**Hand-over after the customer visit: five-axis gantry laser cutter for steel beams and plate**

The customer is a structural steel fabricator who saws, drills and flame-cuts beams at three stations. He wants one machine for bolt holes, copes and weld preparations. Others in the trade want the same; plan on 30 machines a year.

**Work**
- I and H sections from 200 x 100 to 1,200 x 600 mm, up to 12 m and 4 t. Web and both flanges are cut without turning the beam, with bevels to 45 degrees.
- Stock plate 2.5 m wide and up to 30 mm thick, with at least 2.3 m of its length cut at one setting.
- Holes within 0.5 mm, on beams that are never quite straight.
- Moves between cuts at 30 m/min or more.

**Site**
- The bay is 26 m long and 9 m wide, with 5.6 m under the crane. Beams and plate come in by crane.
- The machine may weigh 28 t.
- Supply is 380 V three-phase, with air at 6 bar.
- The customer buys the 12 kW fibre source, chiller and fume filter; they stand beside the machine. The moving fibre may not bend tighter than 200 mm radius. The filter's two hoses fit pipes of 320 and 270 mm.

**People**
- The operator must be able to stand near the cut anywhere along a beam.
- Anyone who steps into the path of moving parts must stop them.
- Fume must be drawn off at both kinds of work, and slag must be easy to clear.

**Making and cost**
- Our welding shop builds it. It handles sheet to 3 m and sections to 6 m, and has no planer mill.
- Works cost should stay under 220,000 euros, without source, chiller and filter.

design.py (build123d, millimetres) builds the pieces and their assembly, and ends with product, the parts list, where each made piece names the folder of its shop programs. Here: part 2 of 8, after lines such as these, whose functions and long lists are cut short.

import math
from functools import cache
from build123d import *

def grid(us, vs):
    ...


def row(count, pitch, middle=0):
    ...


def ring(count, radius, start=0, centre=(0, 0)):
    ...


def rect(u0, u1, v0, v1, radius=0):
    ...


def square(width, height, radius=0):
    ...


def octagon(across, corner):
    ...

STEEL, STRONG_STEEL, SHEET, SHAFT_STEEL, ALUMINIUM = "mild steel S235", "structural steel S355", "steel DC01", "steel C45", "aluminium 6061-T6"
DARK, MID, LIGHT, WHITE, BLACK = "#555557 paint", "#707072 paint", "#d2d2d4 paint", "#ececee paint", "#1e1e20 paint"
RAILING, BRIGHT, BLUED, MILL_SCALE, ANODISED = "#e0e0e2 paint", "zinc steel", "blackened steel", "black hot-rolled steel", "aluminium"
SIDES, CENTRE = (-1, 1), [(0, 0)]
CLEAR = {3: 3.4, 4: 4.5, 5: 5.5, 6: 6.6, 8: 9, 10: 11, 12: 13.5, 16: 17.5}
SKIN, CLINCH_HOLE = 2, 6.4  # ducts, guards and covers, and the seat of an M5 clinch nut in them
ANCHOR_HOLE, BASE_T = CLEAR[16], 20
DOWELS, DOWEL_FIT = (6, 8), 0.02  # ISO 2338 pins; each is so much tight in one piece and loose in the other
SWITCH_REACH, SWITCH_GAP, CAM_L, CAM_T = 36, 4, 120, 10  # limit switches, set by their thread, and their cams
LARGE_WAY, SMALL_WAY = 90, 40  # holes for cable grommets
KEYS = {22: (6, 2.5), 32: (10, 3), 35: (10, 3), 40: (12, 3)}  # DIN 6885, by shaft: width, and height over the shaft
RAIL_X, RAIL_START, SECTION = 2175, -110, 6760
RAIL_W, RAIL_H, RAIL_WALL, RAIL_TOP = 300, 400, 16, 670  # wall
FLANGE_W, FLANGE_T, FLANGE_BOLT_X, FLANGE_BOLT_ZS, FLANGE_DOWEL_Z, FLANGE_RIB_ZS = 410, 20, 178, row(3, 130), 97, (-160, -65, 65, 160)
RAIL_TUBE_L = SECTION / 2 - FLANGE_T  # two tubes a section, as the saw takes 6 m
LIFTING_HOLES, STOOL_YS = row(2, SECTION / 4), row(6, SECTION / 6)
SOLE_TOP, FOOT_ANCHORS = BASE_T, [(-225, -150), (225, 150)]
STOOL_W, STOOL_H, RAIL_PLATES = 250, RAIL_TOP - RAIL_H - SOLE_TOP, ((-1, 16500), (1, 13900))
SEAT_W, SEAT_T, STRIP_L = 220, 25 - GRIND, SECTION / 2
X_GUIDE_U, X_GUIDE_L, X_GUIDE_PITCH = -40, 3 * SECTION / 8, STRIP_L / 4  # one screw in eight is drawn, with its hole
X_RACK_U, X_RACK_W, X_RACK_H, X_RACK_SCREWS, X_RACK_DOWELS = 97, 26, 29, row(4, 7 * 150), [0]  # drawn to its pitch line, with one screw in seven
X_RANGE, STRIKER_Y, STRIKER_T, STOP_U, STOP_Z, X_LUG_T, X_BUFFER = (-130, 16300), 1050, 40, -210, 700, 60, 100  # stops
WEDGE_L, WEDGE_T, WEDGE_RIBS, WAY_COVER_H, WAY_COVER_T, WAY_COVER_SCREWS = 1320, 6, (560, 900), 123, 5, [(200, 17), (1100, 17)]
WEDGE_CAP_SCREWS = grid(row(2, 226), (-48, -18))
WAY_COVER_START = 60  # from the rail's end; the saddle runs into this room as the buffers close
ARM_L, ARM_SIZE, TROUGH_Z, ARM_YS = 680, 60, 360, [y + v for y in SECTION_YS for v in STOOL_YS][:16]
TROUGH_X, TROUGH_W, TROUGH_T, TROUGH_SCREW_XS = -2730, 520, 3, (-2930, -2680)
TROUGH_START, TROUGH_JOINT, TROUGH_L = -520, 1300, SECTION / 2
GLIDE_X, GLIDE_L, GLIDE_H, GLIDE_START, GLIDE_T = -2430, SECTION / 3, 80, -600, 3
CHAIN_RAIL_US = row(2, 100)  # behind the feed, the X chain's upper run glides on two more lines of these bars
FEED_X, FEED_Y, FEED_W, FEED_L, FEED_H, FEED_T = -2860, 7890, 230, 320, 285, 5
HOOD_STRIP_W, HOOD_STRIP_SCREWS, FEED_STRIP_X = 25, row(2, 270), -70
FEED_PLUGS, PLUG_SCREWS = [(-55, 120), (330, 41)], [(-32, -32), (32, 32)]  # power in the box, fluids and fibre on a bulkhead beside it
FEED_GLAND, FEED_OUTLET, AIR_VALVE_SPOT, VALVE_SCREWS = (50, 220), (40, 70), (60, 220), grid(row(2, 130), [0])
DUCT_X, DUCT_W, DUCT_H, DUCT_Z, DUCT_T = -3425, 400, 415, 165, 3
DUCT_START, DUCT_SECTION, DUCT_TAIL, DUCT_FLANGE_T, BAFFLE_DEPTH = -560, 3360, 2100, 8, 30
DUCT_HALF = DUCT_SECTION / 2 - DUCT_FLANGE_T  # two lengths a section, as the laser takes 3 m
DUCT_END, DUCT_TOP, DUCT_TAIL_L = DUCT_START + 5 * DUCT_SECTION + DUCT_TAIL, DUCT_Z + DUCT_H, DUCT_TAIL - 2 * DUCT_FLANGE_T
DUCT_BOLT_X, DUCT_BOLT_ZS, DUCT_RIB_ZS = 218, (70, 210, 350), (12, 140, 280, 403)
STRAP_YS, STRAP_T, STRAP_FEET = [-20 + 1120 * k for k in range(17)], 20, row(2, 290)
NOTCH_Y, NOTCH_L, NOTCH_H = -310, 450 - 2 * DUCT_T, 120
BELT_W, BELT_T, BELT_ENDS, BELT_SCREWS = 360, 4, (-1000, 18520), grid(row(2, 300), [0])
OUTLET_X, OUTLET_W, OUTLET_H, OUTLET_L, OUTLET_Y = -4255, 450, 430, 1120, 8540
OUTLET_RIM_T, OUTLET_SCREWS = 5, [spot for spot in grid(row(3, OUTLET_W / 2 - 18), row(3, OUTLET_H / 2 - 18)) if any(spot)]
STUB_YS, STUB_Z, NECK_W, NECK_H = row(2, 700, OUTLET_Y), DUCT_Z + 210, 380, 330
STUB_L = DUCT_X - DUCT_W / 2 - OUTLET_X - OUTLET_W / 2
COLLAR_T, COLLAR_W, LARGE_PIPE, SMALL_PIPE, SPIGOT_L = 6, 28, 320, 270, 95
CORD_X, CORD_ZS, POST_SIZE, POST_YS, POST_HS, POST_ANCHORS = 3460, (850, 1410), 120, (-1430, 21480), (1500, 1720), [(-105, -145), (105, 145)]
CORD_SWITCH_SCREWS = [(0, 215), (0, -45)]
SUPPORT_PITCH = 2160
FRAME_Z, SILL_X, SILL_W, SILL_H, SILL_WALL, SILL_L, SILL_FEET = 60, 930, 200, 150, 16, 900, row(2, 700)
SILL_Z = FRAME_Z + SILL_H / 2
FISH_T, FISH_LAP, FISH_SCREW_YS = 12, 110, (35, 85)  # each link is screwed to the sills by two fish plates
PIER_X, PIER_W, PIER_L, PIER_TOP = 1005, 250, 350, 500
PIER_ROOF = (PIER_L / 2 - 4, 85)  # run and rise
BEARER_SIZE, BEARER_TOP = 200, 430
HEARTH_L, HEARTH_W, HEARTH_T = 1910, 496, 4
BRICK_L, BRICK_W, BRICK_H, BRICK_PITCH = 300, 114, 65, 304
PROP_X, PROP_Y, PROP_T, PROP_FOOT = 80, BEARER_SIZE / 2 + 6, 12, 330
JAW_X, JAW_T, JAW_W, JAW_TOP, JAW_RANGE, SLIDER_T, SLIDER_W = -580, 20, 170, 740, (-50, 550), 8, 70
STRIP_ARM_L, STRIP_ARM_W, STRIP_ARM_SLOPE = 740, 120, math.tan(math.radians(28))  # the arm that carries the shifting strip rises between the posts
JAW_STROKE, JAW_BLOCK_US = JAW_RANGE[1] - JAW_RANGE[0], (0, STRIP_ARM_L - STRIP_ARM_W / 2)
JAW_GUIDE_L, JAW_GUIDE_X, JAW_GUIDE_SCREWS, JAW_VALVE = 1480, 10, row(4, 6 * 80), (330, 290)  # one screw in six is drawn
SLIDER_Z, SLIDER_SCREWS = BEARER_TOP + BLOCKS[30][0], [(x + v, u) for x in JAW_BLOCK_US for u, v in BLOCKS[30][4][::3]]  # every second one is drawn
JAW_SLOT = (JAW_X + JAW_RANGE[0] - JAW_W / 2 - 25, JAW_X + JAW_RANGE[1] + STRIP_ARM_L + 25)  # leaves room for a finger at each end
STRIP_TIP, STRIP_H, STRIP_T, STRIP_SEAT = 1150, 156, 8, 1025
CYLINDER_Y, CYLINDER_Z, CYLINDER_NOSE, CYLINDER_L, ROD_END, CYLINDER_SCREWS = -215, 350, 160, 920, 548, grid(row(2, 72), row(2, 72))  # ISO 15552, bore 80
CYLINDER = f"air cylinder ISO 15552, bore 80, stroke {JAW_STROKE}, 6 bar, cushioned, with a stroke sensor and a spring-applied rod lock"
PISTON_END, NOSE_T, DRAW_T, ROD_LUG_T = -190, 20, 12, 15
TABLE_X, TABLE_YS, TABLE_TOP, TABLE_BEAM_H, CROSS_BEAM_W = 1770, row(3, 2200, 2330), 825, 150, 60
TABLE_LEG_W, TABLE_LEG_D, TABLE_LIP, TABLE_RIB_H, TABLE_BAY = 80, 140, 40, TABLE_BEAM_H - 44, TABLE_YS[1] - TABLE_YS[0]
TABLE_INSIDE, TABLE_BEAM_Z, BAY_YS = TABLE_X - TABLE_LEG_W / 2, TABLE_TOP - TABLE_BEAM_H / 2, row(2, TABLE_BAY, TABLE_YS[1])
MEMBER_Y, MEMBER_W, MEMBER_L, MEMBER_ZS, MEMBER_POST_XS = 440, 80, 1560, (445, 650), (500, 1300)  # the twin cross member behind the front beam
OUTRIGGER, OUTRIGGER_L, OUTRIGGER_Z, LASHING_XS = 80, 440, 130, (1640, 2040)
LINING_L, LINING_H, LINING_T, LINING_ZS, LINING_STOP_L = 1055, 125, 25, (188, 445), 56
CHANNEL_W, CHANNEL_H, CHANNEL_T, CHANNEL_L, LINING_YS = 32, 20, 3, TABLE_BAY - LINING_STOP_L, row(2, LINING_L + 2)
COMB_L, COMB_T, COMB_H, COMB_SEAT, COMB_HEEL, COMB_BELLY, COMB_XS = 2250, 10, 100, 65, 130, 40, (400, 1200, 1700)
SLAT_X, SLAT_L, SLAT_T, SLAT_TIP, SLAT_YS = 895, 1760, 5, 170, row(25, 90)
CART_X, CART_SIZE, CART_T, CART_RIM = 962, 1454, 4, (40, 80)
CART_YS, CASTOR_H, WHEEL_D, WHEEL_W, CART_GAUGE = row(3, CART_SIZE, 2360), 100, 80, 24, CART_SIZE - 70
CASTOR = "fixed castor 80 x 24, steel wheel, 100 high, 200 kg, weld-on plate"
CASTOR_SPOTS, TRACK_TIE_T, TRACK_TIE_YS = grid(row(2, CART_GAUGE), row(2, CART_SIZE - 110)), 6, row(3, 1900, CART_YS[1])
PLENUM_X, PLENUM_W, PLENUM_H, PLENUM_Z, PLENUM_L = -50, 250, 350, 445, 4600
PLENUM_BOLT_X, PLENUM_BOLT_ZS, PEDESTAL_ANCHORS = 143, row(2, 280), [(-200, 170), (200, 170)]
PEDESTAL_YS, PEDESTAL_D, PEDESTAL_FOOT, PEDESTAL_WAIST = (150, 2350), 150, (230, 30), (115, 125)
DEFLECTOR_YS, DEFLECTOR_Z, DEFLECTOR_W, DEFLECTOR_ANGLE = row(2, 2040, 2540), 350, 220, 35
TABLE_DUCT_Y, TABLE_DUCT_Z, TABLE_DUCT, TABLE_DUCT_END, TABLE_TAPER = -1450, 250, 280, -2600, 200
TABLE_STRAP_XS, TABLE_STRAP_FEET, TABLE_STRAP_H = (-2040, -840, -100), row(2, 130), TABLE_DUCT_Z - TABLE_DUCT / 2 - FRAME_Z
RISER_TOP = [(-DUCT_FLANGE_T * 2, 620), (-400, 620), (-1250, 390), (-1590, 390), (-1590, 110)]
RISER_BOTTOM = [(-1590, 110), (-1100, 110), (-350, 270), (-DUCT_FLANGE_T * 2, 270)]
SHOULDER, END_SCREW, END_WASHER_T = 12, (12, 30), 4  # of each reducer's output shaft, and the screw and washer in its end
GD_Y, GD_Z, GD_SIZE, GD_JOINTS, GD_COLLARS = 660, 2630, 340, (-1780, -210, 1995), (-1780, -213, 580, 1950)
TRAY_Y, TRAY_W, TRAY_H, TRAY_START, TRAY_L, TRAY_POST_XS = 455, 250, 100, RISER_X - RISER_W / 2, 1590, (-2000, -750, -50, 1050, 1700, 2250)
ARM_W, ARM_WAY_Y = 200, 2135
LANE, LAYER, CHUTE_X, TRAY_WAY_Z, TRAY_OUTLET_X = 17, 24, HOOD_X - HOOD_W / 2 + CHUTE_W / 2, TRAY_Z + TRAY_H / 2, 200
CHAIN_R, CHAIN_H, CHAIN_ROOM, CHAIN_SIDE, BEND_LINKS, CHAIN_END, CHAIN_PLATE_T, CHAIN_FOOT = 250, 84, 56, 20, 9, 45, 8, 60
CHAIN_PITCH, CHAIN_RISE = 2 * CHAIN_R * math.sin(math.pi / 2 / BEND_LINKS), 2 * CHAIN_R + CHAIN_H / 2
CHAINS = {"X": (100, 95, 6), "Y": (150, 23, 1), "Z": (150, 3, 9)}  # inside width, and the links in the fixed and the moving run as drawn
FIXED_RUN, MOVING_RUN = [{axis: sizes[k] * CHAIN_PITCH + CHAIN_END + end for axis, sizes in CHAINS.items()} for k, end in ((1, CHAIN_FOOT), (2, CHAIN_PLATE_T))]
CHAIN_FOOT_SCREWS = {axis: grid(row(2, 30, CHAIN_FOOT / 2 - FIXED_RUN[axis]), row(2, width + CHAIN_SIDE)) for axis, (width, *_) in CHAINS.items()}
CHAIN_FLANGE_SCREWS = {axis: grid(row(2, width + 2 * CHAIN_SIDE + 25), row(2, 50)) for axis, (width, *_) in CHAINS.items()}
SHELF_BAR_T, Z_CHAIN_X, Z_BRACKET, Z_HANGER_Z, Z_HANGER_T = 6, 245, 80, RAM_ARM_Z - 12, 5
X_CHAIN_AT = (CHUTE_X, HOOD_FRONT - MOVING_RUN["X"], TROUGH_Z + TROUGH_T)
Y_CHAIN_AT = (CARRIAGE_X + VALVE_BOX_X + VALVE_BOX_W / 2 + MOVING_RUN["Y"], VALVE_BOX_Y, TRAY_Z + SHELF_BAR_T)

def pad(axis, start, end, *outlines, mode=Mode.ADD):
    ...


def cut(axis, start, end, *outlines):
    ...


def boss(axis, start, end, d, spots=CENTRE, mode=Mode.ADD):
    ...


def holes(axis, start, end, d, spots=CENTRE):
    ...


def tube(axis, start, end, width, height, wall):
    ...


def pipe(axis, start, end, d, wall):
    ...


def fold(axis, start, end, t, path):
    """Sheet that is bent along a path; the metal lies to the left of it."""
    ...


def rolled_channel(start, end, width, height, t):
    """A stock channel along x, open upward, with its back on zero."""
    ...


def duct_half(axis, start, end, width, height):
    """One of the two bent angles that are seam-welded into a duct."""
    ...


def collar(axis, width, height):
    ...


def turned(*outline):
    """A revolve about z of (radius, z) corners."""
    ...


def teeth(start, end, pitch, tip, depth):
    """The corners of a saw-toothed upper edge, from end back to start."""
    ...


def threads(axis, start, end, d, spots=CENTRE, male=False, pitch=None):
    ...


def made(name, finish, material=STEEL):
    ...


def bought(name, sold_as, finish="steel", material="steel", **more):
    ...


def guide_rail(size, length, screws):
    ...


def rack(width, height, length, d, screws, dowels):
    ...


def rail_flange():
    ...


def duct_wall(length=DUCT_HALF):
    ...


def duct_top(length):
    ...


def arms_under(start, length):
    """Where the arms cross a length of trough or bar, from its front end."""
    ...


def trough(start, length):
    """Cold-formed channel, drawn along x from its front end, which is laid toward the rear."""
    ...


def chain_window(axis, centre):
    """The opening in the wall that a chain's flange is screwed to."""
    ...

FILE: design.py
def drag_chain(axis, moving):
    """One chain as two pieces, parted just above the fixed run, so that the bend travels over it. The links don't roll over"""
    width, fixed_links, moving_links = CHAINS[axis]
    half, inside, outside = CHAIN_H / 2, width / 2, width / 2 + CHAIN_SIDE
    bend = ring(2 * BEND_LINKS, CHAIN_R, -90, (0, half + CHAIN_R))[:BEND_LINKS + 1]
    pins = [(-k * CHAIN_PITCH, half) for k in range(fixed_links, 0, -1)] + bend + [(-k * CHAIN_PITCH, CHAIN_RISE) for k in range(1, moving_links + 1)]
    links = [(complex(*a), complex(*b)) for a, b in zip(pins, pins[1:])]
    links = links[fixed_links:] if moving else links[:fixed_links + 3]
    along = lambda a, b, corners: [((spot := a + (b - a) / CHAIN_PITCH * complex(*corner[:2])).real, spot.imag) for corner in corners]
    plate = [(0, -half), (CHAIN_PITCH, -half), (CHAIN_PITCH + 30, -20), (CHAIN_PITCH + 30, 20), (CHAIN_PITCH, half), (0, half), (-30, 20), (-30, -20)]
    bars = [rect(CHAIN_PITCH / 2 - 16, CHAIN_PITCH / 2 + 16, *sorted((side * CHAIN_ROOM / 2, side * half))) for side in SIDES]
    end, z = (-MOVING_RUN[axis], CHAIN_RISE) if moving else (CHAIN_FOOT - FIXED_RUN[axis], half)
    pad("y", -inside - 9, inside + 9, *[along(a, b, bar) for a, b in links for bar in bars])
    for side in SIDES:
        for k, (near, far) in enumerate(((inside, inside + 12), (inside + 8, outside))):  # inner and outer plates in turn
            pad("y", side * near, side * far, *[along(a, b, plate) for a, b in links[k::2]])
        pad("y", side * inside, side * outside, rect(end, end + CHAIN_END + CHAIN_PLATE_T * moving, z - half, z + half))
    if moving:
        pad("x", end, end + CHAIN_PLATE_T, rect(-outside - 25, outside + 25, z - half, z + half))
        cut("x", end, end + CHAIN_PLATE_T, rect(-inside, inside, z - CHAIN_ROOM / 2, z + CHAIN_ROOM / 2))
        holes("x", end, end + CHAIN_PLATE_T, CLEAR[5], [(y, z + w) for y, w in CHAIN_FLANGE_SCREWS[axis]])
    else:
        pad("z", 0, CHAIN_PLATE_T, rect(end - CHAIN_FOOT, end, -outside, outside))
        cut("z", 0, CHAIN_PLATE_T, *[rect(end - CHAIN_FOOT, end - CHAIN_FOOT + 20, y - 2, y + 2) for y in row(width // LANE + 1, LANE)])  # the comb that the cables are tied to
        holes("z", 0, CHAIN_PLATE_T, CLEAR[5], CHAIN_FOOT_SCREWS[axis])
    split(bisect_by=Plane.XY.offset(CHAIN_H + 16 + 0.1 * moving), keep=Keep.TOP if moving else Keep.BOTTOM)


def chain_name(axis, kind):
    width, *runs = CHAINS[axis]
    return f"{kind} drag chain {CHAIN_ROOM} x {width}, R{CHAIN_R}, {sum(runs) + BEND_LINKS} links, with dividers, end brackets and strain relief"


def plug_holes(start, end, spot):
    holes("y", start, end, 50, [spot])
    holes("y", start, end, 5, [(spot[0] + u, spot[1] + v) for u, v in PLUG_SCREWS])


def valve_block():
    """A valve on the wall x = 0."""
    pad("x", 0, 4, square(150, 60, 4))
    pad("x", 4, 36, square(110, 60, 3))
    holes("x", 0, 4, CLEAR[5], VALVE_SCREWS)


def post_tube(height):
    tube("z", BASE_T, height, POST_SIZE, POST_SIZE, 6)


@made("Rail tube", DARK)
def make_rail_tube():
    with BuildPart() as part:
        tube("y", -RAIL_TUBE_L / 2, RAIL_TUBE_L / 2, RAIL_W, RAIL_H, RAIL_WALL)
        holes("x", -RAIL_W, RAIL_W, 80, grid(LIFTING_HOLES, [0]))
    return part.part


@made("Rail flange", DARK)
def make_rail_flange():
    # Plain on one side and tapped on the other, so that any two bolt together. The dowels are reamed with the sections in line.
    with BuildPart() as part:
        rail_flange()
        for side in SIDES:
            holes("y", -FLANGE_T, FLANGE_T, 8 + side * DOWEL_FIT, [(side * FLANGE_BOLT_X, FLANGE_DOWEL_Z)])
    return part.part


@made("Flange rib", DARK)
def make_flange_rib():
    # Behind the flanges of the rails and of the floor duct; its corner is sniped for the flange's weld.
    with BuildPart() as part:
        pad("z", -5, 5, [(6, 0), (35, 0), (0, 80), (0, 6)])
    return part.part


@made("Rail plate", LIGHT)
def make_rail_plate():
    with BuildPart() as part:
        pad("x", -12, 0, square(160, 110, 5))
    return part.part


@made("Rail seat", DARK)
def make_rail_seat():
    # It has no shoulder: the guide is set to a straight-edge before its screws are tightened, and the rack to the guide.
    with BuildPart() as part:
        pad("y", -STRIP_L / 2, STRIP_L / 2, rect(-SEAT_W / 2, SEAT_W / 2, 0, SEAT_T))
        holes("z", 0, SEAT_T, 12, grid([X_GUIDE_U], row(4, X_GUIDE_PITCH)))
        holes("z", 0, SEAT_T, 8, grid([X_RACK_U], X_RACK_SCREWS))
        holes("z", 0, SEAT_T, 8 - DOWEL_FIT, grid([X_RACK_U], X_RACK_DOWELS))
    return part.part


@made("Stool", MID)
def make_stool():
    with BuildPart() as part:
        tube("z", 0, STOOL_H, STOOL_W, 400, 12)
    return part.part


@made("Foundation plate", DARK)
def make_foundation_plate():
    with BuildPart() as part:
        pad("z", 0, BASE_T, square(540, 440))
        holes("z", 0, BASE_T, 24, FOOT_ANCHORS)  # the rail is lined up by +-4
    return part.part


@made("Stool gusset", DARK)
def make_stool_gusset():
    with BuildPart() as part:
        pad("y", -10, 10, [(0, 0), (135, 0), (135, 30), (40, 170), (0, 170)])
    return part.part


@made("X stop lug", DARK)
def make_x_stop_lug():
    # Its top stays out of the range of the limit switch that passes over it
    with BuildPart() as part:
        reach = -STOP_U - RAIL_W / 2
        pad("z", -180, 30, rect(-X_BUFFER / 2, reach, -X_LUG_T / 2, X_LUG_T / 2))
        holes("y", -X_LUG_T, X_LUG_T, 12)
    return part.part


@made("Limit cam", DARK)
def make_limit_cam():
    # For X and Z; its edge at z = 0 passes the switch.
    with BuildPart() as part:
        pad("x", 0, CAM_T, rect(-CAM_L / 2, CAM_L / 2, -135, 0, 4))
    return part.part


@bought("X guide", "linear guide HGR45 with HGW45CA blocks", grams=26300)
def make_x_guide():
    with BuildPart() as part:
        guide_rail(45, X_GUIDE_L, row(3, X_GUIDE_PITCH))
    return part.part


@bought("X rack", "helical rack and pinion set, module 3, 24 teeth", grams=19500)
def make_x_rack():
    with BuildPart() as part:
        rack(X_RACK_W, X_RACK_H, STRIP_L, 8, X_RACK_SCREWS, X_RACK_DOWELS)
    return part.part


@made("Wedge root", LIGHT)
def make_wedge_root():
    with BuildPart() as part:
        rail_flange()
    return part.part


@made("Wedge cheek", WHITE)
def make_wedge_cheek():
    with BuildPart() as part:
        pad("x", -WEDGE_T / 2, WEDGE_T / 2, [(WAY_COVER_START, 30), (WAY_COVER_START, 0), (FLANGE_T, 0), (FLANGE_T, -390), (260, -390), (WEDGE_L - WEDGE_T, -60), (WEDGE_L - WEDGE_T, 30)])
        holes("x", -WEDGE_T, WEDGE_T, 6, WAY_COVER_SCREWS)
    return part.part


@made("Wedge deck", WHITE)
def make_wedge_deck():
    with BuildPart() as part:
        pad("z", -WEDGE_T, 0, rect(WEDGE_T - RAIL_W / 2, RAIL_W / 2 - WEDGE_T, FLANGE_T, WEDGE_L - WEDGE_T))
    return part.part


@made("Wedge rib", WHITE)
def make_wedge_rib():
    with BuildPart() as part:
        pad("y", -WEDGE_T, 0, rect(WEDGE_T - RAIL_W / 2, RAIL_W / 2 - WEDGE_T, -60, -WEDGE_T))
        holes("y", -WEDGE_T, 0, 6, WEDGE_CAP_SCREWS)
    return part.part


@made("Wedge cap", WHITE)
def make_wedge_cap():
    with BuildPart() as part:
        pad("y", 0, WEDGE_T, rect(-154, 154, -65, WAY_COVER_H + 2, 3))
        holes("y", 0, WEDGE_T, CLEAR[6], WEDGE_CAP_SCREWS)
    return part.part


@made("Way cover", BLACK)
def make_way_cover():
    with BuildPart() as part:
        rolled_channel(WAY_COVER_START, WEDGE_L - WEDGE_T, RAIL_W + 2 * WAY_COVER_T, WAY_COVER_H - 3, WAY_COVER_T)
        holes("y", -RAIL_W, RAIL_W, CLEAR[6], [(v, WAY_COVER_H - z) for v, z in WAY_COVER_SCREWS])
    return part.part


@made("Trough arm", DARK)
def make_trough_arm():
    with BuildPart() as part:
        tube("x", -ARM_L, 0, ARM_SIZE, ARM_SIZE, 4)
        holes("z", 0, ARM_SIZE, 6, [(x + RAIL_X + RAIL_W / 2, 0) for x in (*TROUGH_SCREW_XS, *[CHUTE_X + u for u in CHAIN_RAIL_US], GLIDE_X)])
    return part.part


@made("Front trough", LIGHT)
def make_front_trough():
    with BuildPart() as part:
        trough(TROUGH_START, TROUGH_JOINT - TROUGH_START)
    return part.part


@made("Trough", DARK)
def make_trough():
    with BuildPart() as part:
        trough(TROUGH_JOINT, TROUGH_L)
        holes("z", 0, TROUGH_T, CLINCH_HOLE, [(X_CHAIN_AT[1] - u - TROUGH_JOINT - TROUGH_L, TROUGH_X - CHUTE_X - v) for u, v in CHAIN_FOOT_SCREWS["X"]])
    return part.part


@made("Glide bar", DARK)
def make_glide_bar():
    # Its screws go in through the holes in its top.
    with BuildPart() as part:
        tube("y", 0, GLIDE_L, ARM_SIZE, GLIDE_H, GLIDE_T)
        holes("z", -GLIDE_H, 0, CLEAR[6], grid([0], arms_under(GLIDE_START, GLIDE_L)))
        holes("z", 0, GLIDE_H, 14, grid([0], arms_under(GLIDE_START, GLIDE_L)))
    return part.part


@bought("X chain run", chain_name("X", "self-guiding, gliding"), "black plastic", "PA6-GF30", grams=27800)
def make_x_chain_run():
    with BuildPart() as part:
        drag_chain("X", moving=False)
    return part.part


@bought("X chain bend", chain_name("X", "self-guiding, gliding"), "black plastic", "PA6-GF30", grams=4600)
def make_x_chain_bend():
    with BuildPart() as part:
        drag_chain("X", moving=True)
    return part.part


@bought("Y chain run", chain_name("Y", "self-supporting"), "black plastic", "PA6-GF30", grams=7800)
def make_y_chain_run():
    with BuildPart() as part:
        drag_chain("Y", moving=False)
    return part.part


@bought("Y chain bend", chain_name("Y", "self-supporting"), "black plastic", "PA6-GF30", grams=3400)
def make_y_chain_bend():
    with BuildPart() as part:
        drag_chain("Y", moving=True)
    return part.part


@bought("Z chain run", chain_name("Z", "hanging"), "black plastic", "PA6-GF30", grams=1600)
def make_z_chain_run():
    with BuildPart() as part:
        drag_chain("Z", moving=False)
    return part.part


@bought("Z chain bend", chain_name("Z", "hanging"), "black plastic", "PA6-GF30", grams=5900)
def make_z_chain_bend():
    with BuildPart() as part:
        drag_chain("Z", moving=True)
    return part.part


@made("Y chain shelf", MID)
def make_y_chain_shelf():
    # The Y chain's fixed run lies on it, behind the top tray
    with BuildPart() as part:
        pad("x", TRAY_POST_XS[2] - 50, Y_CHAIN_AT[0] + 30, rect(-100, 100, 0, SHELF_BAR_T))
        holes("z", 0, SHELF_BAR_T, 5, [(Y_CHAIN_AT[0] + u, v) for u, v in CHAIN_FOOT_SCREWS["Y"]])
    return part.part


@made("Z chain bracket", LIGHT)
def make_z_chain_bracket():
    with BuildPart() as part:
        tube("x", -95, 95, Z_BRACKET, Z_BRACKET, 5)
        holes("y", 0, Z_BRACKET, 5, [(v, u + FIXED_RUN["Z"] - CHAIN_FOOT / 2) for u, v in CHAIN_FOOT_SCREWS["Z"]])
    return part.part


@made("Z chain hanger", LIGHT)
def make_z_chain_hanger():
    with BuildPart() as part:
        pad("z", 0, Z_HANGER_T, rect(ARM_W / 2 - Z_CHAIN_X, 125, -65, 65, 4))
        cut("z", 0, Z_HANGER_T, chain_window("Z", (0, 0)))
        holes("z", 0, Z_HANGER_T, 5, CHAIN_FLANGE_SCREWS["Z"])
    return part.part


@made("Feed box", DARK)
def make_feed_box():
    # The mains and the stop circuit end here, at mid-length, and leave by the grommet in its side for the X chain.
    with BuildPart() as part:
        fold("z", 0, FEED_H, FEED_T, [(-FEED_W / 2, -FEED_L / 2), (FEED_W / 2, -FEED_L / 2), (FEED_W / 2, FEED_L / 2), (-FEED_W / 2, FEED_L / 2)])
        cut("y", -FEED_L, FEED_L, [(-FEED_W / 2, FEED_H - TROUGH_T), (TROUGH_T - FEED_W / 2, FEED_H), (-FEED_W / 2, FEED_H)])  # for the hood's bend
        plug_holes(0, FEED_L, FEED_PLUGS[0])
        holes("y", 0, FEED_L, SMALL_WAY, [FEED_GLAND])
        holes("x", 0, FEED_W, LARGE_WAY, [FEED_OUTLET])
        holes("x", 0, FEED_W, 5, [(AIR_VALVE_SPOT[0] + v, AIR_VALVE_SPOT[1] + z) for v, z in VALVE_SCREWS])
    return part.part


@made("Fluid bulkhead", DARK)
def make_fluid_bulkhead():
    # Water, gas and fibre stay outside the feed box, in line with the X chain and low enough for its chute to pass
    with BuildPart() as part:
        x, z = FEED_PLUGS[1]
        pad("y", FEED_L / 2 - FEED_T, FEED_L / 2, rect(x - 50, x + 50, 0, 2 * z))
        plug_holes(0, FEED_L, FEED_PLUGS[1])
    return part.part


@bought("Air valve", "safety dump valve G1/4, two channels, with regulator, soft start and silencer, 24 V 4 W", "aluminium", "aluminium", grams=600)
def make_air_valve():
    # Vents the seven cylinders' supply when the stop circuit opens
    with BuildPart() as part:
        valve_block()
    return part.part


@bought("Jaw valve", "proportional positioning valve 5/3 G1/8, exhaust centre, with controller, lock port and fieldbus, 24 V 8 W", "aluminium", "aluminium", grams=500)
def make_jaw_valve():
    # Brings its cylinder to the common set point, then vents it and its rod lock
    with BuildPart() as part:
        valve_block()
    return part.part


@made("Feed box hood", DARK, SHEET)
def make_feed_box_hood():
    with BuildPart() as part:
        fold("y", -FEED_L / 2, FEED_L / 2, TROUGH_T, [(FEED_W / 2, FEED_H + TROUGH_T), (-FEED_W / 2 - TROUGH_T, FEED_H + TROUGH_T), (-FEED_W / 2 - TROUGH_T, 0)])
        holes("z", FEED_H, FEED_H + TROUGH_T, CLEAR[5], grid([FEED_STRIP_X], HOOD_STRIP_SCREWS))
    return part.part


@bought("Supply connector", "panel connector, keyed, with power, signal and fluid inserts and a cable gland, 400 V 63 A", "grey plastic", "PA6-GF30 V0", grams=450)
def make_supply_connector():
    # The fibre runs on unbroken through the gland to the source, but is drawn to end here
    with BuildPart() as part:
        pad("y", 0, 5, square(80, 80, 5))
        boss("y", -25, 45, 49)
        holes("y", 15, 45, 42)
        holes("y", 0, 5, CLEAR[5], PLUG_SCREWS)
    return part.part


@made("Duct floor", MID, SHEET)
def make_duct_floor():
    with BuildPart() as part:
        pad("z", 0, DUCT_T, square(DUCT_W, DUCT_HALF))
    return part.part


@made("Duct wall", MID, SHEET)
def make_duct_wall():
    with BuildPart() as part:
        duct_wall()
    return part.part


@made("Duct top", MID, SHEET)
def make_duct_top():
    with BuildPart() as part:
        duct_top(DUCT_HALF)
    return part.part


@made("Duct tail floor", MID, SHEET)
def make_duct_tail_floor():
    with BuildPart() as part:
        pad("z", 0, DUCT_T, square(DUCT_W, DUCT_TAIL_L))
    return part.part


@made("Duct tail wall", MID, SHEET)
def make_duct_tail_wall():
    with BuildPart() as part:
        duct_wall(DUCT_TAIL_L)
    return part.part


@made("Duct tail top", MID, SHEET)
def make_duct_tail_top():
    with BuildPart() as part:
        duct_top(DUCT_TAIL_L)
    return part.part


@made("Duct notch wall", MID, SHEET)
def make_duct_notch_wall():
    with BuildPart() as part:
        duct_wall()
        cut("x", -DUCT_T, DUCT_T, rect(NOTCH_Y - NOTCH_L / 2, NOTCH_Y + NOTCH_L / 2, 0, NOTCH_H))
    return part.part


@made("Duct notch bridge", MID, SHEET)
def make_duct_notch_bridge():
    # Closes the duct over the tunnel that lets the supply lines pass through it.
    with BuildPart() as part:
        rolled_channel(DUCT_T - DUCT_W / 2, DUCT_W / 2 - DUCT_T, NOTCH_L + 2 * DUCT_T, NOTCH_H, DUCT_T)
    return part.part


@made("Duct outlet wall", MID, SHEET)
def make_duct_outlet_wall():
    with BuildPart() as part:
        duct_wall()
        for y in STUB_YS:
            middle = y - (DUCT_START + 2.5 * DUCT_SECTION + DUCT_HALF / 2)
            cut("x", -DUCT_T, DUCT_T, rect(middle - 170, middle + 170, STUB_Z - DUCT_Z - 150, STUB_Z - DUCT_Z + 150, 10))
    return part.part


@made("Duct flange", DARK)
def make_duct_flange():
    with BuildPart() as part:
        inside, outside = DUCT_W / 2 - DUCT_T, DUCT_W / 2 + 35
        pad("y", -DUCT_FLANGE_T / 2, DUCT_FLANGE_T / 2, rect(-outside, outside, -15, DUCT_H))
        cut("y", -DUCT_FLANGE_T, DUCT_FLANGE_T, rect(-inside, inside, DUCT_T, DUCT_H - 20, 3))
        holes("y", -DUCT_FLANGE_T, DUCT_FLANGE_T, CLEAR[8], grid([DUCT_BOLT_X], DUCT_BOLT_ZS))
        holes("y", -DUCT_FLANGE_T, DUCT_FLANGE_T, 8, grid([-DUCT_BOLT_X], DUCT_BOLT_ZS))
    return part.part


@made("Duct baffle", BLACK, SHEET)
def make_duct_baffle():
    # Closes each end of the duct, just inside its flange.
    with BuildPart() as part:
        pad("y", -DUCT_T / 2, DUCT_T / 2, rect(DUCT_T - DUCT_W / 2, DUCT_W / 2 - DUCT_T, DUCT_T, DUCT_H - DUCT_T, DUCT_T))
    return part.part


@made("Foot strap", MID)
def make_foot_strap():
    with BuildPart() as part:
        pad("y", -40, 40, rect(-190, 190, -STRAP_T, 0))
        holes("z", -STRAP_T, 0, 16, grid(STRAP_FEET, [0]))
    return part.part


@made("Belt shelf", DARK)
def make_belt_shelf():
    with BuildPart() as part:
        pad("y", -25, 25, rect(-205, 205, -10, 0))
        holes("z", -10, 0, 6, BELT_SCREWS)
    return part.part


@made("Belt clamp", DARK)
def make_belt_clamp():
    with BuildPart() as part:
        pad("z", 0, 3, square(BELT_W, 40))
        holes("z", 0, 3, CLEAR[6], BELT_SCREWS)
    return part.part


@made("Outlet shell", WHITE, SHEET)
def make_outlet_shell():
    with BuildPart() as part:
        duct_half("y", -OUTLET_L / 2, OUTLET_L / 2, OUTLET_W, OUTLET_H)
    return part.part


@made("Outlet floor", WHITE, SHEET)
def make_outlet_floor():
    with BuildPart() as part:
        duct_half("y", -OUTLET_L / 2, OUTLET_L / 2, OUTLET_W, OUTLET_H)
        cut("x", -OUTLET_W, 0, *[rect(y - OUTLET_Y - 170, y - OUTLET_Y + 170, -155, 145, 10) for y in STUB_YS])
    return part.part


@made("Outlet rim", WHITE)
def make_outlet_rim():
    with BuildPart() as part:
        pad("y", -OUTLET_RIM_T, 0, square(OUTLET_W, OUTLET_H, 4))
        cut("y", -OUTLET_RIM_T, 0, square(OUTLET_W - 70, OUTLET_H - 70, 10))
        holes("y", -OUTLET_RIM_T, 0, 5, OUTLET_SCREWS)
    return part.part


@made("Outlet lid", WHITE, SHEET)
def make_outlet_lid():
    with BuildPart() as part:
        pad("y", -SKIN, 0, square(OUTLET_W - 10, OUTLET_H - 10, 4))
        holes("y", -SKIN, 0, CLEAR[5], OUTLET_SCREWS)
    return part.part


@made("Outlet end", WHITE, SHEET)
def make_outlet_end():
    with BuildPart() as part:
        pad("y", 0, SKIN, square(OUTLET_W, OUTLET_H, 4))
        holes("y", 0, SKIN, LARGE_PIPE - 6)
    return part.part


@made("Outlet stub", LIGHT, SHEET)
def make_outlet_stub():
    with BuildPart() as part:
        duct_half("x", 0, STUB_L, NECK_W, NECK_H)
    return part.part


@made("Neck collar", LIGHT)
def make_neck_collar():
    with BuildPart() as part:
        collar("x", NECK_W, NECK_H)
    return part.part


@made("Large spigot", LIGHT, SHEET)
def make_large_spigot():
    with BuildPart() as part:
        pipe("z", 0, SPIGOT_L, LARGE_PIPE, 3)
    return part.part


@made("Small spigot", LIGHT, SHEET)
def make_small_spigot():
    with BuildPart() as part:
        pipe("z", 0, SPIGOT_L, SMALL_PIPE, 3)
    return part.part


@made("Post base", LIGHT)
def make_post_base():
    with BuildPart() as part:
        pad("z", 0, BASE_T, square(300, 380, 6))
        holes("z", 0, BASE_T, ANCHOR_HOLE, POST_ANCHORS)
    return part.part


@made("Near post", WHITE)
def make_near_post():
    with BuildPart() as part:
        post_tube(POST_HS[0])
        holes("y", -POST_SIZE, POST_SIZE, CLEAR[8], grid([0], CORD_ZS))
        holes("x", -POST_SIZE, 0, 25, grid([0], CORD_ZS))
    return part.part


@made("Far post", WHITE)
def make_far_post():
    with BuildPart() as part:
        post_tube(POST_HS[1])
        holes("y", -POST_SIZE, 0, 6, [(x, z + dz) for z in CORD_ZS for x, dz in CORD_SWITCH_SCREWS])
    return part.part


@made("Post cap", WHITE)
def make_post_cap():
    with BuildPart() as part:
        pad("z", 0, 4, square(POST_SIZE - 4, POST_SIZE - 4, 10))
    return part.part

@bought("Cord eye", "eye bolt M8 x 130", BRIGHT, grams=110, threads=threads("y", -POST_SIZE - 10, -60, 8, male=True))
def make_cord_eye():
    with BuildPart() as part:
        boss("y", -POST_SIZE - 10, 0, 8)
        boss("y", 0, 8, 20)
        boss("x", -4, 4, 36, [(22, 0)])
        holes("x", -4, 4, 20, [(22, 0)])
    return part.part


@bought("Nut M8", "ISO4032 M8", BLUED)
def make_nut_m8():
    with BuildPart() as part:
        pad("z", 0, 6.8, ring(6, 7.5))
        holes("z", 0, 6.8, 8)
    return part.part


@bought("Cord switch", "rope-pull stop switch, two channels, 24 V", "black plastic", "PA6-GF30", grams=900)
def make_cord_switch():
    with BuildPart() as part:
        pad("y", -5, 0, rect(-35, 35, -60, 230, 5))
        pad("y", -60, -5, rect(-35, 35, -30, 200, 5))
        boss("y", -100, -60, 24)
        boss("y", -75, -60, 44, [(0, 140)])
        holes("y", -5, 0, CLEAR[6], CORD_SWITCH_SCREWS)
    return part.part


def toothed_strip(length, notch, plate):
    pad("x", -STRIP_T / 2, STRIP_T / 2, [(-length / 2, -STRIP_H), (length / 2, -STRIP_H)] + teeth(-length / 2, length / 2, 80, 0, 45))
    cut("x", -STRIP_T, STRIP_T, *[rect(y - plate / 2 - 0.3, y + plate / 2 + 0.3, -STRIP_H, STRIP_SEAT - STRIP_TIP) for y in (-notch, notch)])


def taper_side(size, length):
    """A square-to-round taper is welded from eight flat facets"""
    edge = size * math.tan(math.pi / 8) / 2
    pad("y", -size / 2, SKIN - size / 2, [(SKIN - size / 2, 0), (size / 2 - SKIN, 0), (edge - SKIN, -length), (SKIN - edge, -length)])


def taper_slant(size, length):
    return math.hypot(size * (math.sqrt(2) - 1) / 2, length)


def taper_corner(size, length):
    edge = size * math.tan(math.pi / 8) / 2
    pad("y", -SKIN, 0, [(-edge - SKIN, 0.6), (edge + SKIN, 0.6), (4, taper_slant(size, length) - 6), (-4, taper_slant(size, length) - 6)])


def taper_ring(size, d):
    pad("z", -3, 0, octagon(size + 2 * SKIN, size * (1 - math.tan(math.pi / 8)) / 2))
    holes("z", -3, 0, d - 8)


def riser_cheek():
    pad("x", 0, SKIN, RISER_TOP + RISER_BOTTOM[1:])


@made("Sill", MID)
def make_sill():
    with BuildPart() as part:
        tube("y", -SILL_L / 2, SILL_L / 2, SILL_W, SILL_H, SILL_WALL)
        holes("z", -SILL_H, 0, 16, grid([0], SILL_FEET))
        holes("z", 0, SILL_H, 80, grid([0], SILL_FEET))
        holes("x", -SILL_W, 0, 12, [(end * (SILL_L / 2 - y), 0) for end in SIDES for y in FISH_SCREW_YS])
    return part.part


@made("Sill link", MID)
def make_sill_link():
    with BuildPart() as part:
        tube("y", SILL_L / 2 + 2, SUPPORT_PITCH - SILL_L / 2 - 2, SILL_W, SILL_H, SILL_WALL)
    return part.part


@made("Fish plate", MID)
def make_fish_plate():
    with BuildPart() as part:
        pad("x", -FISH_T, 0, rect(-FISH_LAP, FISH_LAP, -40, 40))
        holes("x", -FISH_T, 0, CLEAR[12], [(-y, 0) for y in FISH_SCREW_YS])
    return part.part


@made("Sill cap", MID)
def make_sill_cap():
    with BuildPart() as part:
        pad("y", 0, 4, square(SILL_W - 8, SILL_H - 8, 28))
    return part.part


@made("Pier", MID)
def make_pier():
    with BuildPart() as part:
        tube("z", SILL_Z + SILL_H / 2, PIER_TOP, PIER_W, PIER_L, 8)
    return part.part


@made("Pier roof", DARK)
def make_pier_roof():
    # Two of these lean together over each pier, and shed the slag.
    with BuildPart() as part:
        pad("x", 0, 4, rect(-85, 85, 0, math.hypot(*PIER_ROOF)))
    return part.part


@made("Bearer", DARK)
def make_bearer():
    with BuildPart() as part:
        tube("x", PIER_W / 2 - PIER_X, PIER_X - PIER_W / 2, BEARER_SIZE, BEARER_SIZE, 12)
        holes("z", 0, BEARER_SIZE, 8, [(JAW_GUIDE_X + x, 0) for x in JAW_GUIDE_SCREWS])
        holes("y", -BEARER_SIZE, 0, 5, [(JAW_VALVE[0] + u, JAW_VALVE[1] - BEARER_TOP + BEARER_SIZE / 2) for u, _ in VALVE_SCREWS])
    return part.part


@made("Strip post", DARK)
def make_strip_post():
    with BuildPart() as part:
        barbs = [corner for z in row(6, 70, 830) for corner in ((120, z - 35), (150, z))]
        slot = [(PROP_X + 4.3, STRIP_TIP), (PROP_X + 4.3, STRIP_SEAT), (PROP_X - 4.3, STRIP_SEAT), (PROP_X - 4.3, STRIP_TIP)]
        pad("y", -PROP_T / 2, PROP_T / 2, [(-50, PROP_FOOT), (150, PROP_FOOT), (150, 590)] + barbs + [(120, 1040), (150, 1075), (110, STRIP_TIP)] + slot + [(20, STRIP_TIP), (-20, 1090), (-20, 640), (-50, 590)])
    return part.part


@made("Cylinder bracket", DARK)
def make_cylinder_bracket():
    with BuildPart() as part:
        pad("x", 0, NOSE_T, rect(-55, -BEARER_SIZE / 2 - CYLINDER_Y, -55, 55))
        cut("x", 0, NOSE_T, [(-55, -23), (23, -23, 22), (23, 23, 22), (-55, 23)])
        holes("x", 0, NOSE_T, CLEAR[10], CYLINDER_SCREWS)
    return part.part


@made("Hearth", DARK)
def make_hearth():
    with BuildPart() as part:
        pad("z", 0, HEARTH_T, square(HEARTH_L, HEARTH_W))
        cut("z", 0, HEARTH_T, rect(*JAW_SLOT, -JAW_T / 2 - 4, JAW_T / 2 + 4), *[rect(-52, 152, y - PROP_T / 2 - 2, y + PROP_T / 2 + 2) for y in (-PROP_Y, PROP_Y)])
    return part.part


@made("Hearth edge", MID)
def make_hearth_edge():
    # Its tabs keep the bricks in, one at each joint.
    with BuildPart() as part:
        tabs = [corner for x in row(7, BRICK_PITCH)[::-1] for corner in ((x + 30, 20), (x + 30, 45), (x - 30, 45), (x - 30, 20))]
        pad("y", 0, HEARTH_T, [(-HEARTH_L / 2, 20), (-HEARTH_L / 2, -30), (HEARTH_L / 2, -30), (HEARTH_L / 2, 20)] + tabs)
    return part.part


@bought("Fire brick", "fireclay brick 300 x 114 x 65, laid dry", "#a08a6c ceramic", "ceramic", grams=4600)
def make_fire_brick():
    with BuildPart() as part:
        pad("z", 0, BRICK_H, square(BRICK_L, BRICK_W))
    return part.part


@bought("Jaw guide", "linear guide HGR30 with HGH30CA blocks", grams=6600)
def make_jaw_guide():
    with BuildPart() as part:
        guide_rail(30, JAW_GUIDE_L, JAW_GUIDE_SCREWS)
    return part.part


@made("Slider plate", DARK)
def make_slider_plate():
    with BuildPart() as part:
        pad("z", 0, SLIDER_T, rect(-JAW_W / 2 - 30, STRIP_ARM_L, -SLIDER_W / 2, SLIDER_W / 2, 4), rect(-JAW_W / 2 - 30, 55 - JAW_W / 2, CYLINDER_Y - DRAW_T / 2, 0, 4))  # with the draw bar's arm
        holes("z", 0, SLIDER_T, CLEAR[8], SLIDER_SCREWS)
    return part.part


@made("Jaw", DARK, STRONG_STEEL)
def make_jaw():
    # A short plate that runs in the hearth's slot. Its foot goes on into an arm, in whose fork two strips lap
    with BuildPart() as part:
        foot, slot, root = SLIDER_Z + SLIDER_T, STRIP_T + 0.4, STRIP_ARM_L - STRIP_ARM_W
        under, ears, leg = STRIP_TIP - STRIP_H, STRIP_SEAT + 50, PIER_TOP + BRICK_H - 5
        fork = [(55, ears), (slot, ears), (slot, STRIP_SEAT), (-slot, STRIP_SEAT), (-slot, ears), (-28, ears), (-28, under), (95, under, 30)]
        throat = [(root, under + 20 - root * STRIP_ARM_SLOPE, 30), (root, leg, 30), (JAW_W / 2, leg, 10), (JAW_W / 2, JAW_TOP), (-JAW_W / 2, JAW_TOP)]
        pad("y", -JAW_T / 2, JAW_T / 2, [(-JAW_W / 2, foot), (STRIP_ARM_L, foot), (STRIP_ARM_L, ears - (STRIP_ARM_L - 55) * STRIP_ARM_SLOPE, 30)] + fork + throat)
        holes("y", -JAW_T, JAW_T, 25, [(-35, JAW_TOP - 50)])
    return part.part


@made("Draw bar", DARK)
def make_draw_bar():
    with BuildPart() as part:
        pad("x", -JAW_W / 2, ROD_END - JAW_X, rect(CYLINDER_Y - DRAW_T / 2, CYLINDER_Y + DRAW_T / 2, -50, 0))
    return part.part


@made("Rod lug", DARK)
def make_rod_lug():
    with BuildPart() as part:
        pad("x", 0, ROD_LUG_T, rect(-30, 30, -30, SLIDER_Z - CYLINDER_Z, 8))
        holes("x", 0, ROD_LUG_T, 21)
    return part.part


@bought("Cylinder", CYLINDER, "aluminium", "aluminium", grams=9500, threads=threads("x", 0, -17, 10, CYLINDER_SCREWS))
def make_cylinder():
    with BuildPart() as part:
        pad("x", -CYLINDER_L, 0, square(88, 88, 22))
        for x in (-CYLINDER_L, -CYLINDER_L / 1.5, -45):
            pad("x", x, x + (20 if x == -CYLINDER_L / 1.5 else 45), square(94, 94, 6))
        boss("x", 0, 30, 45)
        holes("x", PISTON_END, 30, 25.08)
        holes("x", PISTON_END - 30 - JAW_STROKE, PISTON_END, 80)
        holes("x", 0, -17, 10, CYLINDER_SCREWS)
    return part.part


@bought("Cylinder rod", CYLINDER, "chrome", grams=4800, threads=threads("x", ROD_END - CYLINDER_NOSE + 40, ROD_END - CYLINDER_NOSE, 20, male=True, pitch=1.5))
def make_cylinder_rod():
    with BuildPart() as part:
        piston = PISTON_END - JAW_RANGE[1]
        boss("x", piston - 30, piston, 79.9)
        boss("x", piston, ROD_END - CYLINDER_NOSE, 25)
        boss("x", ROD_END - CYLINDER_NOSE, ROD_END - CYLINDER_NOSE + 40, 20)
    return part.part


@bought("Rod nut", "ISO4035 M20x1.5")
def make_rod_nut():
    with BuildPart() as part:
        pad("z", 0, 10, ring(6, 17.3))
        holes("z", 0, 10, 20)
    return part.part


@made("Shifting strip", DARK)
def make_shifting_strip():
    with BuildPart() as part:
        toothed_strip(SUPPORT_PITCH + 90, SUPPORT_PITCH / 2, JAW_T)
    return part.part


@made("Fixed strip", DARK)
def make_fixed_strip():
    with BuildPart() as part:
        toothed_strip(SUPPORT_PITCH - 2 * PROP_Y + 60, SUPPORT_PITCH / 2 - PROP_Y, PROP_T)
    return part.part


@made("Table side beam", DARK)
def make_table_side_beam():
    with BuildPart() as part:
        tube("y", (TABLE_LEG_D - TABLE_BAY) / 2, (TABLE_BAY - TABLE_LEG_D) / 2, TABLE_LEG_W, TABLE_BEAM_H, 6)
    return part.part


@made("Table cross beam", DARK)
def make_table_cross_beam():
    with BuildPart() as part:
        tube("x", -TABLE_INSIDE, TABLE_INSIDE, CROSS_BEAM_W, TABLE_BEAM_H, 6)
    return part.part


@made("Table lip", MID)
def make_table_lip():
    with BuildPart() as part:
        pad("x", -TABLE_INSIDE, TABLE_INSIDE, rect(-TABLE_LIP, 0, -5, 5))
    return part.part


@made("Table rib", MID)
def make_table_rib():
    with BuildPart() as part:
        pad("z", -TABLE_RIB_H / 2, TABLE_RIB_H / 2, rect(-5, 5, -TABLE_LIP, 0))
    return part.part


@made("Table leg", DARK)
def make_table_leg():
    with BuildPart() as part:
        tube("z", FRAME_Z + BASE_T, TABLE_TOP - BASE_T, TABLE_LEG_W, TABLE_LEG_D, 6)
        holes("x", -TABLE_LEG_W, 0, 6, [(0, z + 30) for z in LINING_ZS])
    return part.part


@made("Table leg plate", DARK)
def make_table_leg_plate():
    # One takes the levelling foot, and one caps the leg and takes a lifting eye.
    with BuildPart() as part:
        pad("z", 0, BASE_T, square(TABLE_LEG_W, TABLE_LEG_D, 12))
        holes("z", 0, BASE_T, 16)
    return part.part


@made("Cross member", MID)
def make_cross_member():
    with BuildPart() as part:
        tube("x", 0, MEMBER_L, MEMBER_W, TABLE_BEAM_H, 4)
    return part.part


@made("Table outrigger", DARK)
def make_table_outrigger():
    with BuildPart() as part:
        tube("x", 0, OUTRIGGER_L, OUTRIGGER, OUTRIGGER, 5)
    return part.part


@made("Lashing boss", MID)
def make_lashing_boss():
    # Takes a lashing eye for transport.
    with BuildPart() as part:
        boss("y", -20, 0, 70)
        holes("y", -20, 0, 16)
    return part.part


@made("Table channel", DARK)
def make_table_channel():
    # Holds the lining boards; laid on the floor, it is the carts' track.
    with BuildPart() as part:
        rolled_channel(-CHANNEL_L / 2, CHANNEL_L / 2, CHANNEL_W, CHANNEL_H, CHANNEL_T)
    return part.part


@made("Lining stop", BRIGHT)
def make_lining_stop():
    # Comes off, so that burnt boards slide out of their rail.
    with BuildPart() as part:
        pad("y", 1 - LINING_STOP_L / 2, LINING_STOP_L / 2 - 1, rect(-CHANNEL_W, 0, -30, 30))
        holes("x", -CHANNEL_W, 0, CLEAR[6])
    return part.part


@bought("Lining board", "vermiculite fire board 25 thick, sold cut to 1055 x 125", "#a08a6c ceramic", "ceramic", grams=2300)
def make_lining_board():
    with BuildPart() as part:
        pad("z", 0, LINING_H, square(LINING_T, LINING_L))
    return part.part


@made("Plenum", DARK)
def make_plenum():
    # Draws the fume from under the slats; its dampers are left out
    with BuildPart() as part:
        tube("y", 0, PLENUM_L, PLENUM_W, PLENUM_H, 5)
        holes("x", -PLENUM_W, PLENUM_W, 80, grid(row(7, 550, 2500), [0]))
    return part.part


@made("Plenum cap", DARK)
def make_plenum_cap():
    with BuildPart() as part:
        pad("y", 0, 4, square(PLENUM_W, PLENUM_H, 10))
    return part.part


@made("Plenum flange", LIGHT)
def make_plenum_flange():
    with BuildPart() as part:
        pad("y", -DUCT_FLANGE_T / 2, DUCT_FLANGE_T / 2, square(PLENUM_W + 70, PLENUM_H + 30, 4))
        cut("y", -DUCT_FLANGE_T, DUCT_FLANGE_T, square(PLENUM_W - 10, PLENUM_H - 10, 5))
        holes("y", -DUCT_FLANGE_T, DUCT_FLANGE_T, CLEAR[8], grid([PLENUM_BOLT_X], PLENUM_BOLT_ZS))
        holes("y", -DUCT_FLANGE_T, DUCT_FLANGE_T, 8, grid([-PLENUM_BOLT_X], PLENUM_BOLT_ZS))
    return part.part


@made("Pedestal cheek", DARK)
def make_pedestal_cheek():
    with BuildPart() as part:
        half = [(PEDESTAL_FOOT[0], BASE_T), PEDESTAL_FOOT, PEDESTAL_WAIST, (PEDESTAL_WAIST[0], PLENUM_Z - PLENUM_H / 2)]
        pad("y", -5, 5, half + [(-x, z) for x, z in half[::-1]])
    return part.part


@made("Pedestal side", DARK)
def make_pedestal_side():
    with BuildPart() as part:
        pad("x", -6, 0, rect(-PEDESTAL_D / 2, PEDESTAL_D / 2, 1, PLENUM_Z - PLENUM_H / 2 - PEDESTAL_WAIST[1]))
    return part.part


@made("Pedestal plate", DARK)
def make_pedestal_plate():
    with BuildPart() as part:
        pad("z", 0, BASE_T, rect(-240, 240, -115, 215, 6))
        holes("z", 0, BASE_T, ANCHOR_HOLE, PEDESTAL_ANCHORS)
    return part.part


@made("Slag deflector", BLACK, SHEET)
def make_slag_deflector():
    # Leads what falls beside the plenum into the carts
    with BuildPart() as part:
        length = DEFLECTOR_YS[1] - DEFLECTOR_YS[0] - 4
        pad("z", 0, 3, rect(0, DEFLECTOR_W, -length / 2, length / 2))
    return part.part


@made("Cart floor", BLACK)
def make_cart_floor():
    with BuildPart() as part:
        pad("z", 0, CART_T, square(CART_SIZE, CART_SIZE))
    return part.part


@made("Cart rim", MID)
def make_cart_rim():
    with BuildPart() as part:
        tube("x", -CART_SIZE / 2, CART_SIZE / 2 - CART_RIM[0], *CART_RIM, 3)
    return part.part


@bought("Castor fork", CASTOR, BRIGHT, grams=380)
def make_castor_fork():
    axle, inside = WHEEL_D / 2 - CASTOR_H, WHEEL_W / 2 + 1
    with BuildPart() as part:
        pad("z", -4, 0, square(64, 90))
        for side in SIDES:
            pad("x", side * inside, side * (inside + 3), [(-40, -4), (-11, axle - 11), (11, axle - 11), (40, -4)])
            pad("x", side * (inside + 3), side * (inside + 9), ring(6, 9, 0, (0, axle)))  # the axle bolt's head and nut
        boss("x", -inside, inside, 12, [(0, axle)])
    return part.part


@bought("Castor wheel", CASTOR, BRIGHT, grams=900)
def make_castor_wheel():
    with BuildPart() as part:
        boss("x", -WHEEL_W / 2, WHEEL_W / 2, WHEEL_D)
        boss("x", -WHEEL_W / 2 - 0.95, WHEEL_W / 2 + 0.95, 20)  # the hub, which fills the fork
        holes("x", -WHEEL_W, WHEEL_W, 12.1)
    return part.part


@made("Track tie", DARK)
def make_track_tie():
    with BuildPart() as part:
        pad("z", 0, TRACK_TIE_T, square(CART_GAUGE - CHANNEL_W, 60))
        holes("z", 0, TRACK_TIE_T, ANCHOR_HOLE)
    return part.part


@made("Comb", DARK)
def make_comb():
    with BuildPart() as part:
        far = (COMB_L - CROSS_BEAM_W) / 2
        near = far + CROSS_BEAM_W - TABLE_BAY  # heels that drop between the cross beams
        heels = [(near, 0), (near, -COMB_HEEL), (near + 20, -COMB_HEEL), (near + 100, -COMB_BELLY), (far - 100, -COMB_BELLY), (far - 20, -COMB_HEEL), (far, -COMB_HEEL), (far, 0)]
        pad("x", -COMB_T / 2, COMB_T / 2, [(-COMB_L / 2, COMB_H), (-COMB_L / 2, 0), *heels, (COMB_L / 2, 0), (COMB_L / 2, COMB_H)])
        cut("x", -COMB_T, COMB_T, *[rect(y - SLAT_T / 2 - 0.3, y + SLAT_T / 2 + 0.3, COMB_SEAT, COMB_H) for y in SLAT_YS])
    return part.part


@made("Slat", MILL_SCALE)
def make_slat():
    with BuildPart() as part:
        pad("y", -SLAT_T / 2, SLAT_T / 2, [(-SLAT_L / 2, 35), (SLAT_L / 2, 35)] + teeth(-SLAT_L / 2, SLAT_L / 2, 55, SLAT_TIP, 55))
        cut("y", -SLAT_T, SLAT_T, *[rect(x - SLAT_X - COMB_T / 2 - 0.4, x - SLAT_X + COMB_T / 2 + 0.4, 35, COMB_SEAT) for x in COMB_XS])
    return part.part


@made("Riser cheek", WHITE, SHEET)
def make_riser_cheek():
    with BuildPart() as part:
        riser_cheek()
    return part.part


@made("Riser outlet cheek", WHITE, SHEET)
def make_riser_outlet_cheek():
    with BuildPart() as part:
        riser_cheek()
        cut("x", 0, SKIN, rect(TABLE_DUCT_Y - 125, TABLE_DUCT_Y + 125, TABLE_DUCT_Z - 125, TABLE_DUCT_Z + 125, 10))
    return part.part


@made("Riser top", WHITE, SHEET)
def make_riser_top():
    with BuildPart() as part:
        fold("x", SKIN - PLENUM_W / 2, PLENUM_W / 2 - SKIN, SKIN, RISER_TOP)
    return part.part


@made("Riser bottom", WHITE, SHEET)
def make_riser_bottom():
    with BuildPart() as part:
        fold("x", SKIN - PLENUM_W / 2, PLENUM_W / 2 - SKIN, SKIN, [(RISER_BOTTOM[0][0] + SKIN, RISER_BOTTOM[0][1])] + RISER_BOTTOM[1:])
    return part.part


@made("Table duct", WHITE, SHEET)
def make_table_duct():
    with BuildPart() as part:
        duct_half("x", 0, PLENUM_X - PLENUM_W / 2 - TABLE_DUCT_END, TABLE_DUCT, TABLE_DUCT)
    return part.part


@made("Table duct collar", LIGHT)
def make_table_duct_collar():
    with BuildPart() as part:
        collar("x", TABLE_DUCT, TABLE_DUCT)
    return part.part


@made("Table duct strap", WHITE)
def make_table_duct_strap():
    with BuildPart() as part:
        pad("y", -100, 100, rect(-20, 20, -TABLE_STRAP_H, 0))
        holes("z", -TABLE_STRAP_H, 0, 16, grid([0], TABLE_STRAP_FEET))
    return part.part


@made("Small taper side", WHITE, SHEET)
def make_small_taper_side():
    with BuildPart() as part:
        taper_side(TABLE_DUCT, TABLE_TAPER)
    return part.part


@made("Small taper corner", WHITE, SHEET)
def make_small_taper_corner():
    with BuildPart() as part:
        taper_corner(TABLE_DUCT, TABLE_TAPER)
    return part.part


@made("Small taper ring", WHITE, SHEET)
def make_small_taper_ring():
    with BuildPart() as part:
        taper_ring(TABLE_DUCT, SMALL_PIPE)
    return part.part


def key_outline(shaft, play=0):
    width, height = KEYS[shaft]
    return rect(-width / 2, width / 2, 0, shaft / 2 + height + play)


def servo_case(flange, pilot, shaft, reach, length, d, spacing):
    pad("z", 0, 16, octagon(flange, 8))
    pad("z", 16, length - 40, octagon(flange, 0.33 * flange))
    boss("z", length - 40, length, 0.7 * flange)  # absolute encoder
    boss("z", -3, 0, pilot - 0.05)
    boss("x", flange / 2 - 1, flange / 2 + 30, 28, [(0, length - 65)])  # hybrid socket: power, brake and encoder
    holes("z", -3, 30, shaft + 0.06)
    holes("z", 30, length - 60, 0.5 * flange)
    holes("z", 0, 16, CLEAR[d], grid(row(2, spacing), row(2, spacing)))


def servo_rotor(flange, pilot, shaft, reach, length, d, spacing):
    turned((0, -reach), (shaft / 2, -reach), (shaft / 2, 30.1), (flange / 4 - 0.5, 30.1), (flange / 4 - 0.5, length - 60.1), (0, length - 60.1))
    pad("z", 2 - reach, -20, key_outline(shaft))


def reducer_case(flange, pilot, length, shaft, reach, d, spacing, servo):
    pad("z", 0, 20, octagon(flange, 6))
    boss("z", 20, length - 30, flange - 4)
    pad("z", length - 30, length, octagon(servo[0], 8))
    boss("z", -8, 0, pilot - 0.05)
    holes("z", -8, 25, shaft + 10.06)
    holes("z", 25, 60, 0.7 * flange)
    holes("z", 60, length, servo[2] + 25.06)
    holes("z", length - 5, length, servo[1])
    holes("z", 0, 20, CLEAR[d], grid(row(2, spacing), row(2, spacing)))
    holes("z", length - 30, length, servo[5], grid(row(2, servo[6]), row(2, servo[6])))


def reducer_threads(flange, pilot, length, shaft, reach, d, spacing, servo):
    return threads("z", length, length - 30, servo[5], grid(row(2, servo[6]), row(2, servo[6])))


def shaft_thread(flange, pilot, length, shaft, reach, d, spacing, servo):
    return threads("z", 1 - reach, END_SCREW[1] - reach, END_SCREW[0])


def reducer_output(flange, pilot, length, shaft, reach, d, spacing, servo):
    turned((0, 1 - reach), (shaft / 2, 1 - reach), (shaft / 2, -SHOULDER), (shaft / 2 + 5, -SHOULDER), (shaft / 2 + 5, 25.1), (0.35 * flange - 1, 25.1), (0.35 * flange - 1, 50), (0, 50))
    pad("z", 5 - reach, -SHOULDER - 5, key_outline(shaft))
    holes("z", 1 - reach, END_SCREW[1] - reach, END_SCREW[0])


def reducer_input(flange, pilot, length, shaft, reach, d, spacing, servo):
    turned((0, 50.5), (0.3 * flange, 50.5), (0.3 * flange, 59.9), (servo[2] / 2 + 12.5, 59.9), (servo[2] / 2 + 12.5, length - 12), (0, length - 12))
    holes("z", length - servo[3] - 2, length, servo[2])
    cut("z", length - servo[3], length, key_outline(servo[2], 0.3))


def pinion(d, width, shaft, reach):
    """Drawn at its pitch circle; its hub is drawn up to the shaft's shoulder by the end screw."""
    turned((shaft / 2, 0), (d / 2, 0), (d / 2, width), (shaft / 2 + 11, width), (shaft / 2 + 11, reach - SHOULDER), (shaft / 2, reach - SHOULDER))
    cut("z", 0, reach, key_outline(shaft, 0.3))


def gantry_duct(index, drops):
    start, end = GD_JOINTS[index:index + 2]
    duct_half("x", 0, end - start, GD_SIZE, GD_SIZE)
    holes("z", -GD_SIZE, 0, SMALL_PIPE - 6, [(x - start, 0) for x in drops])
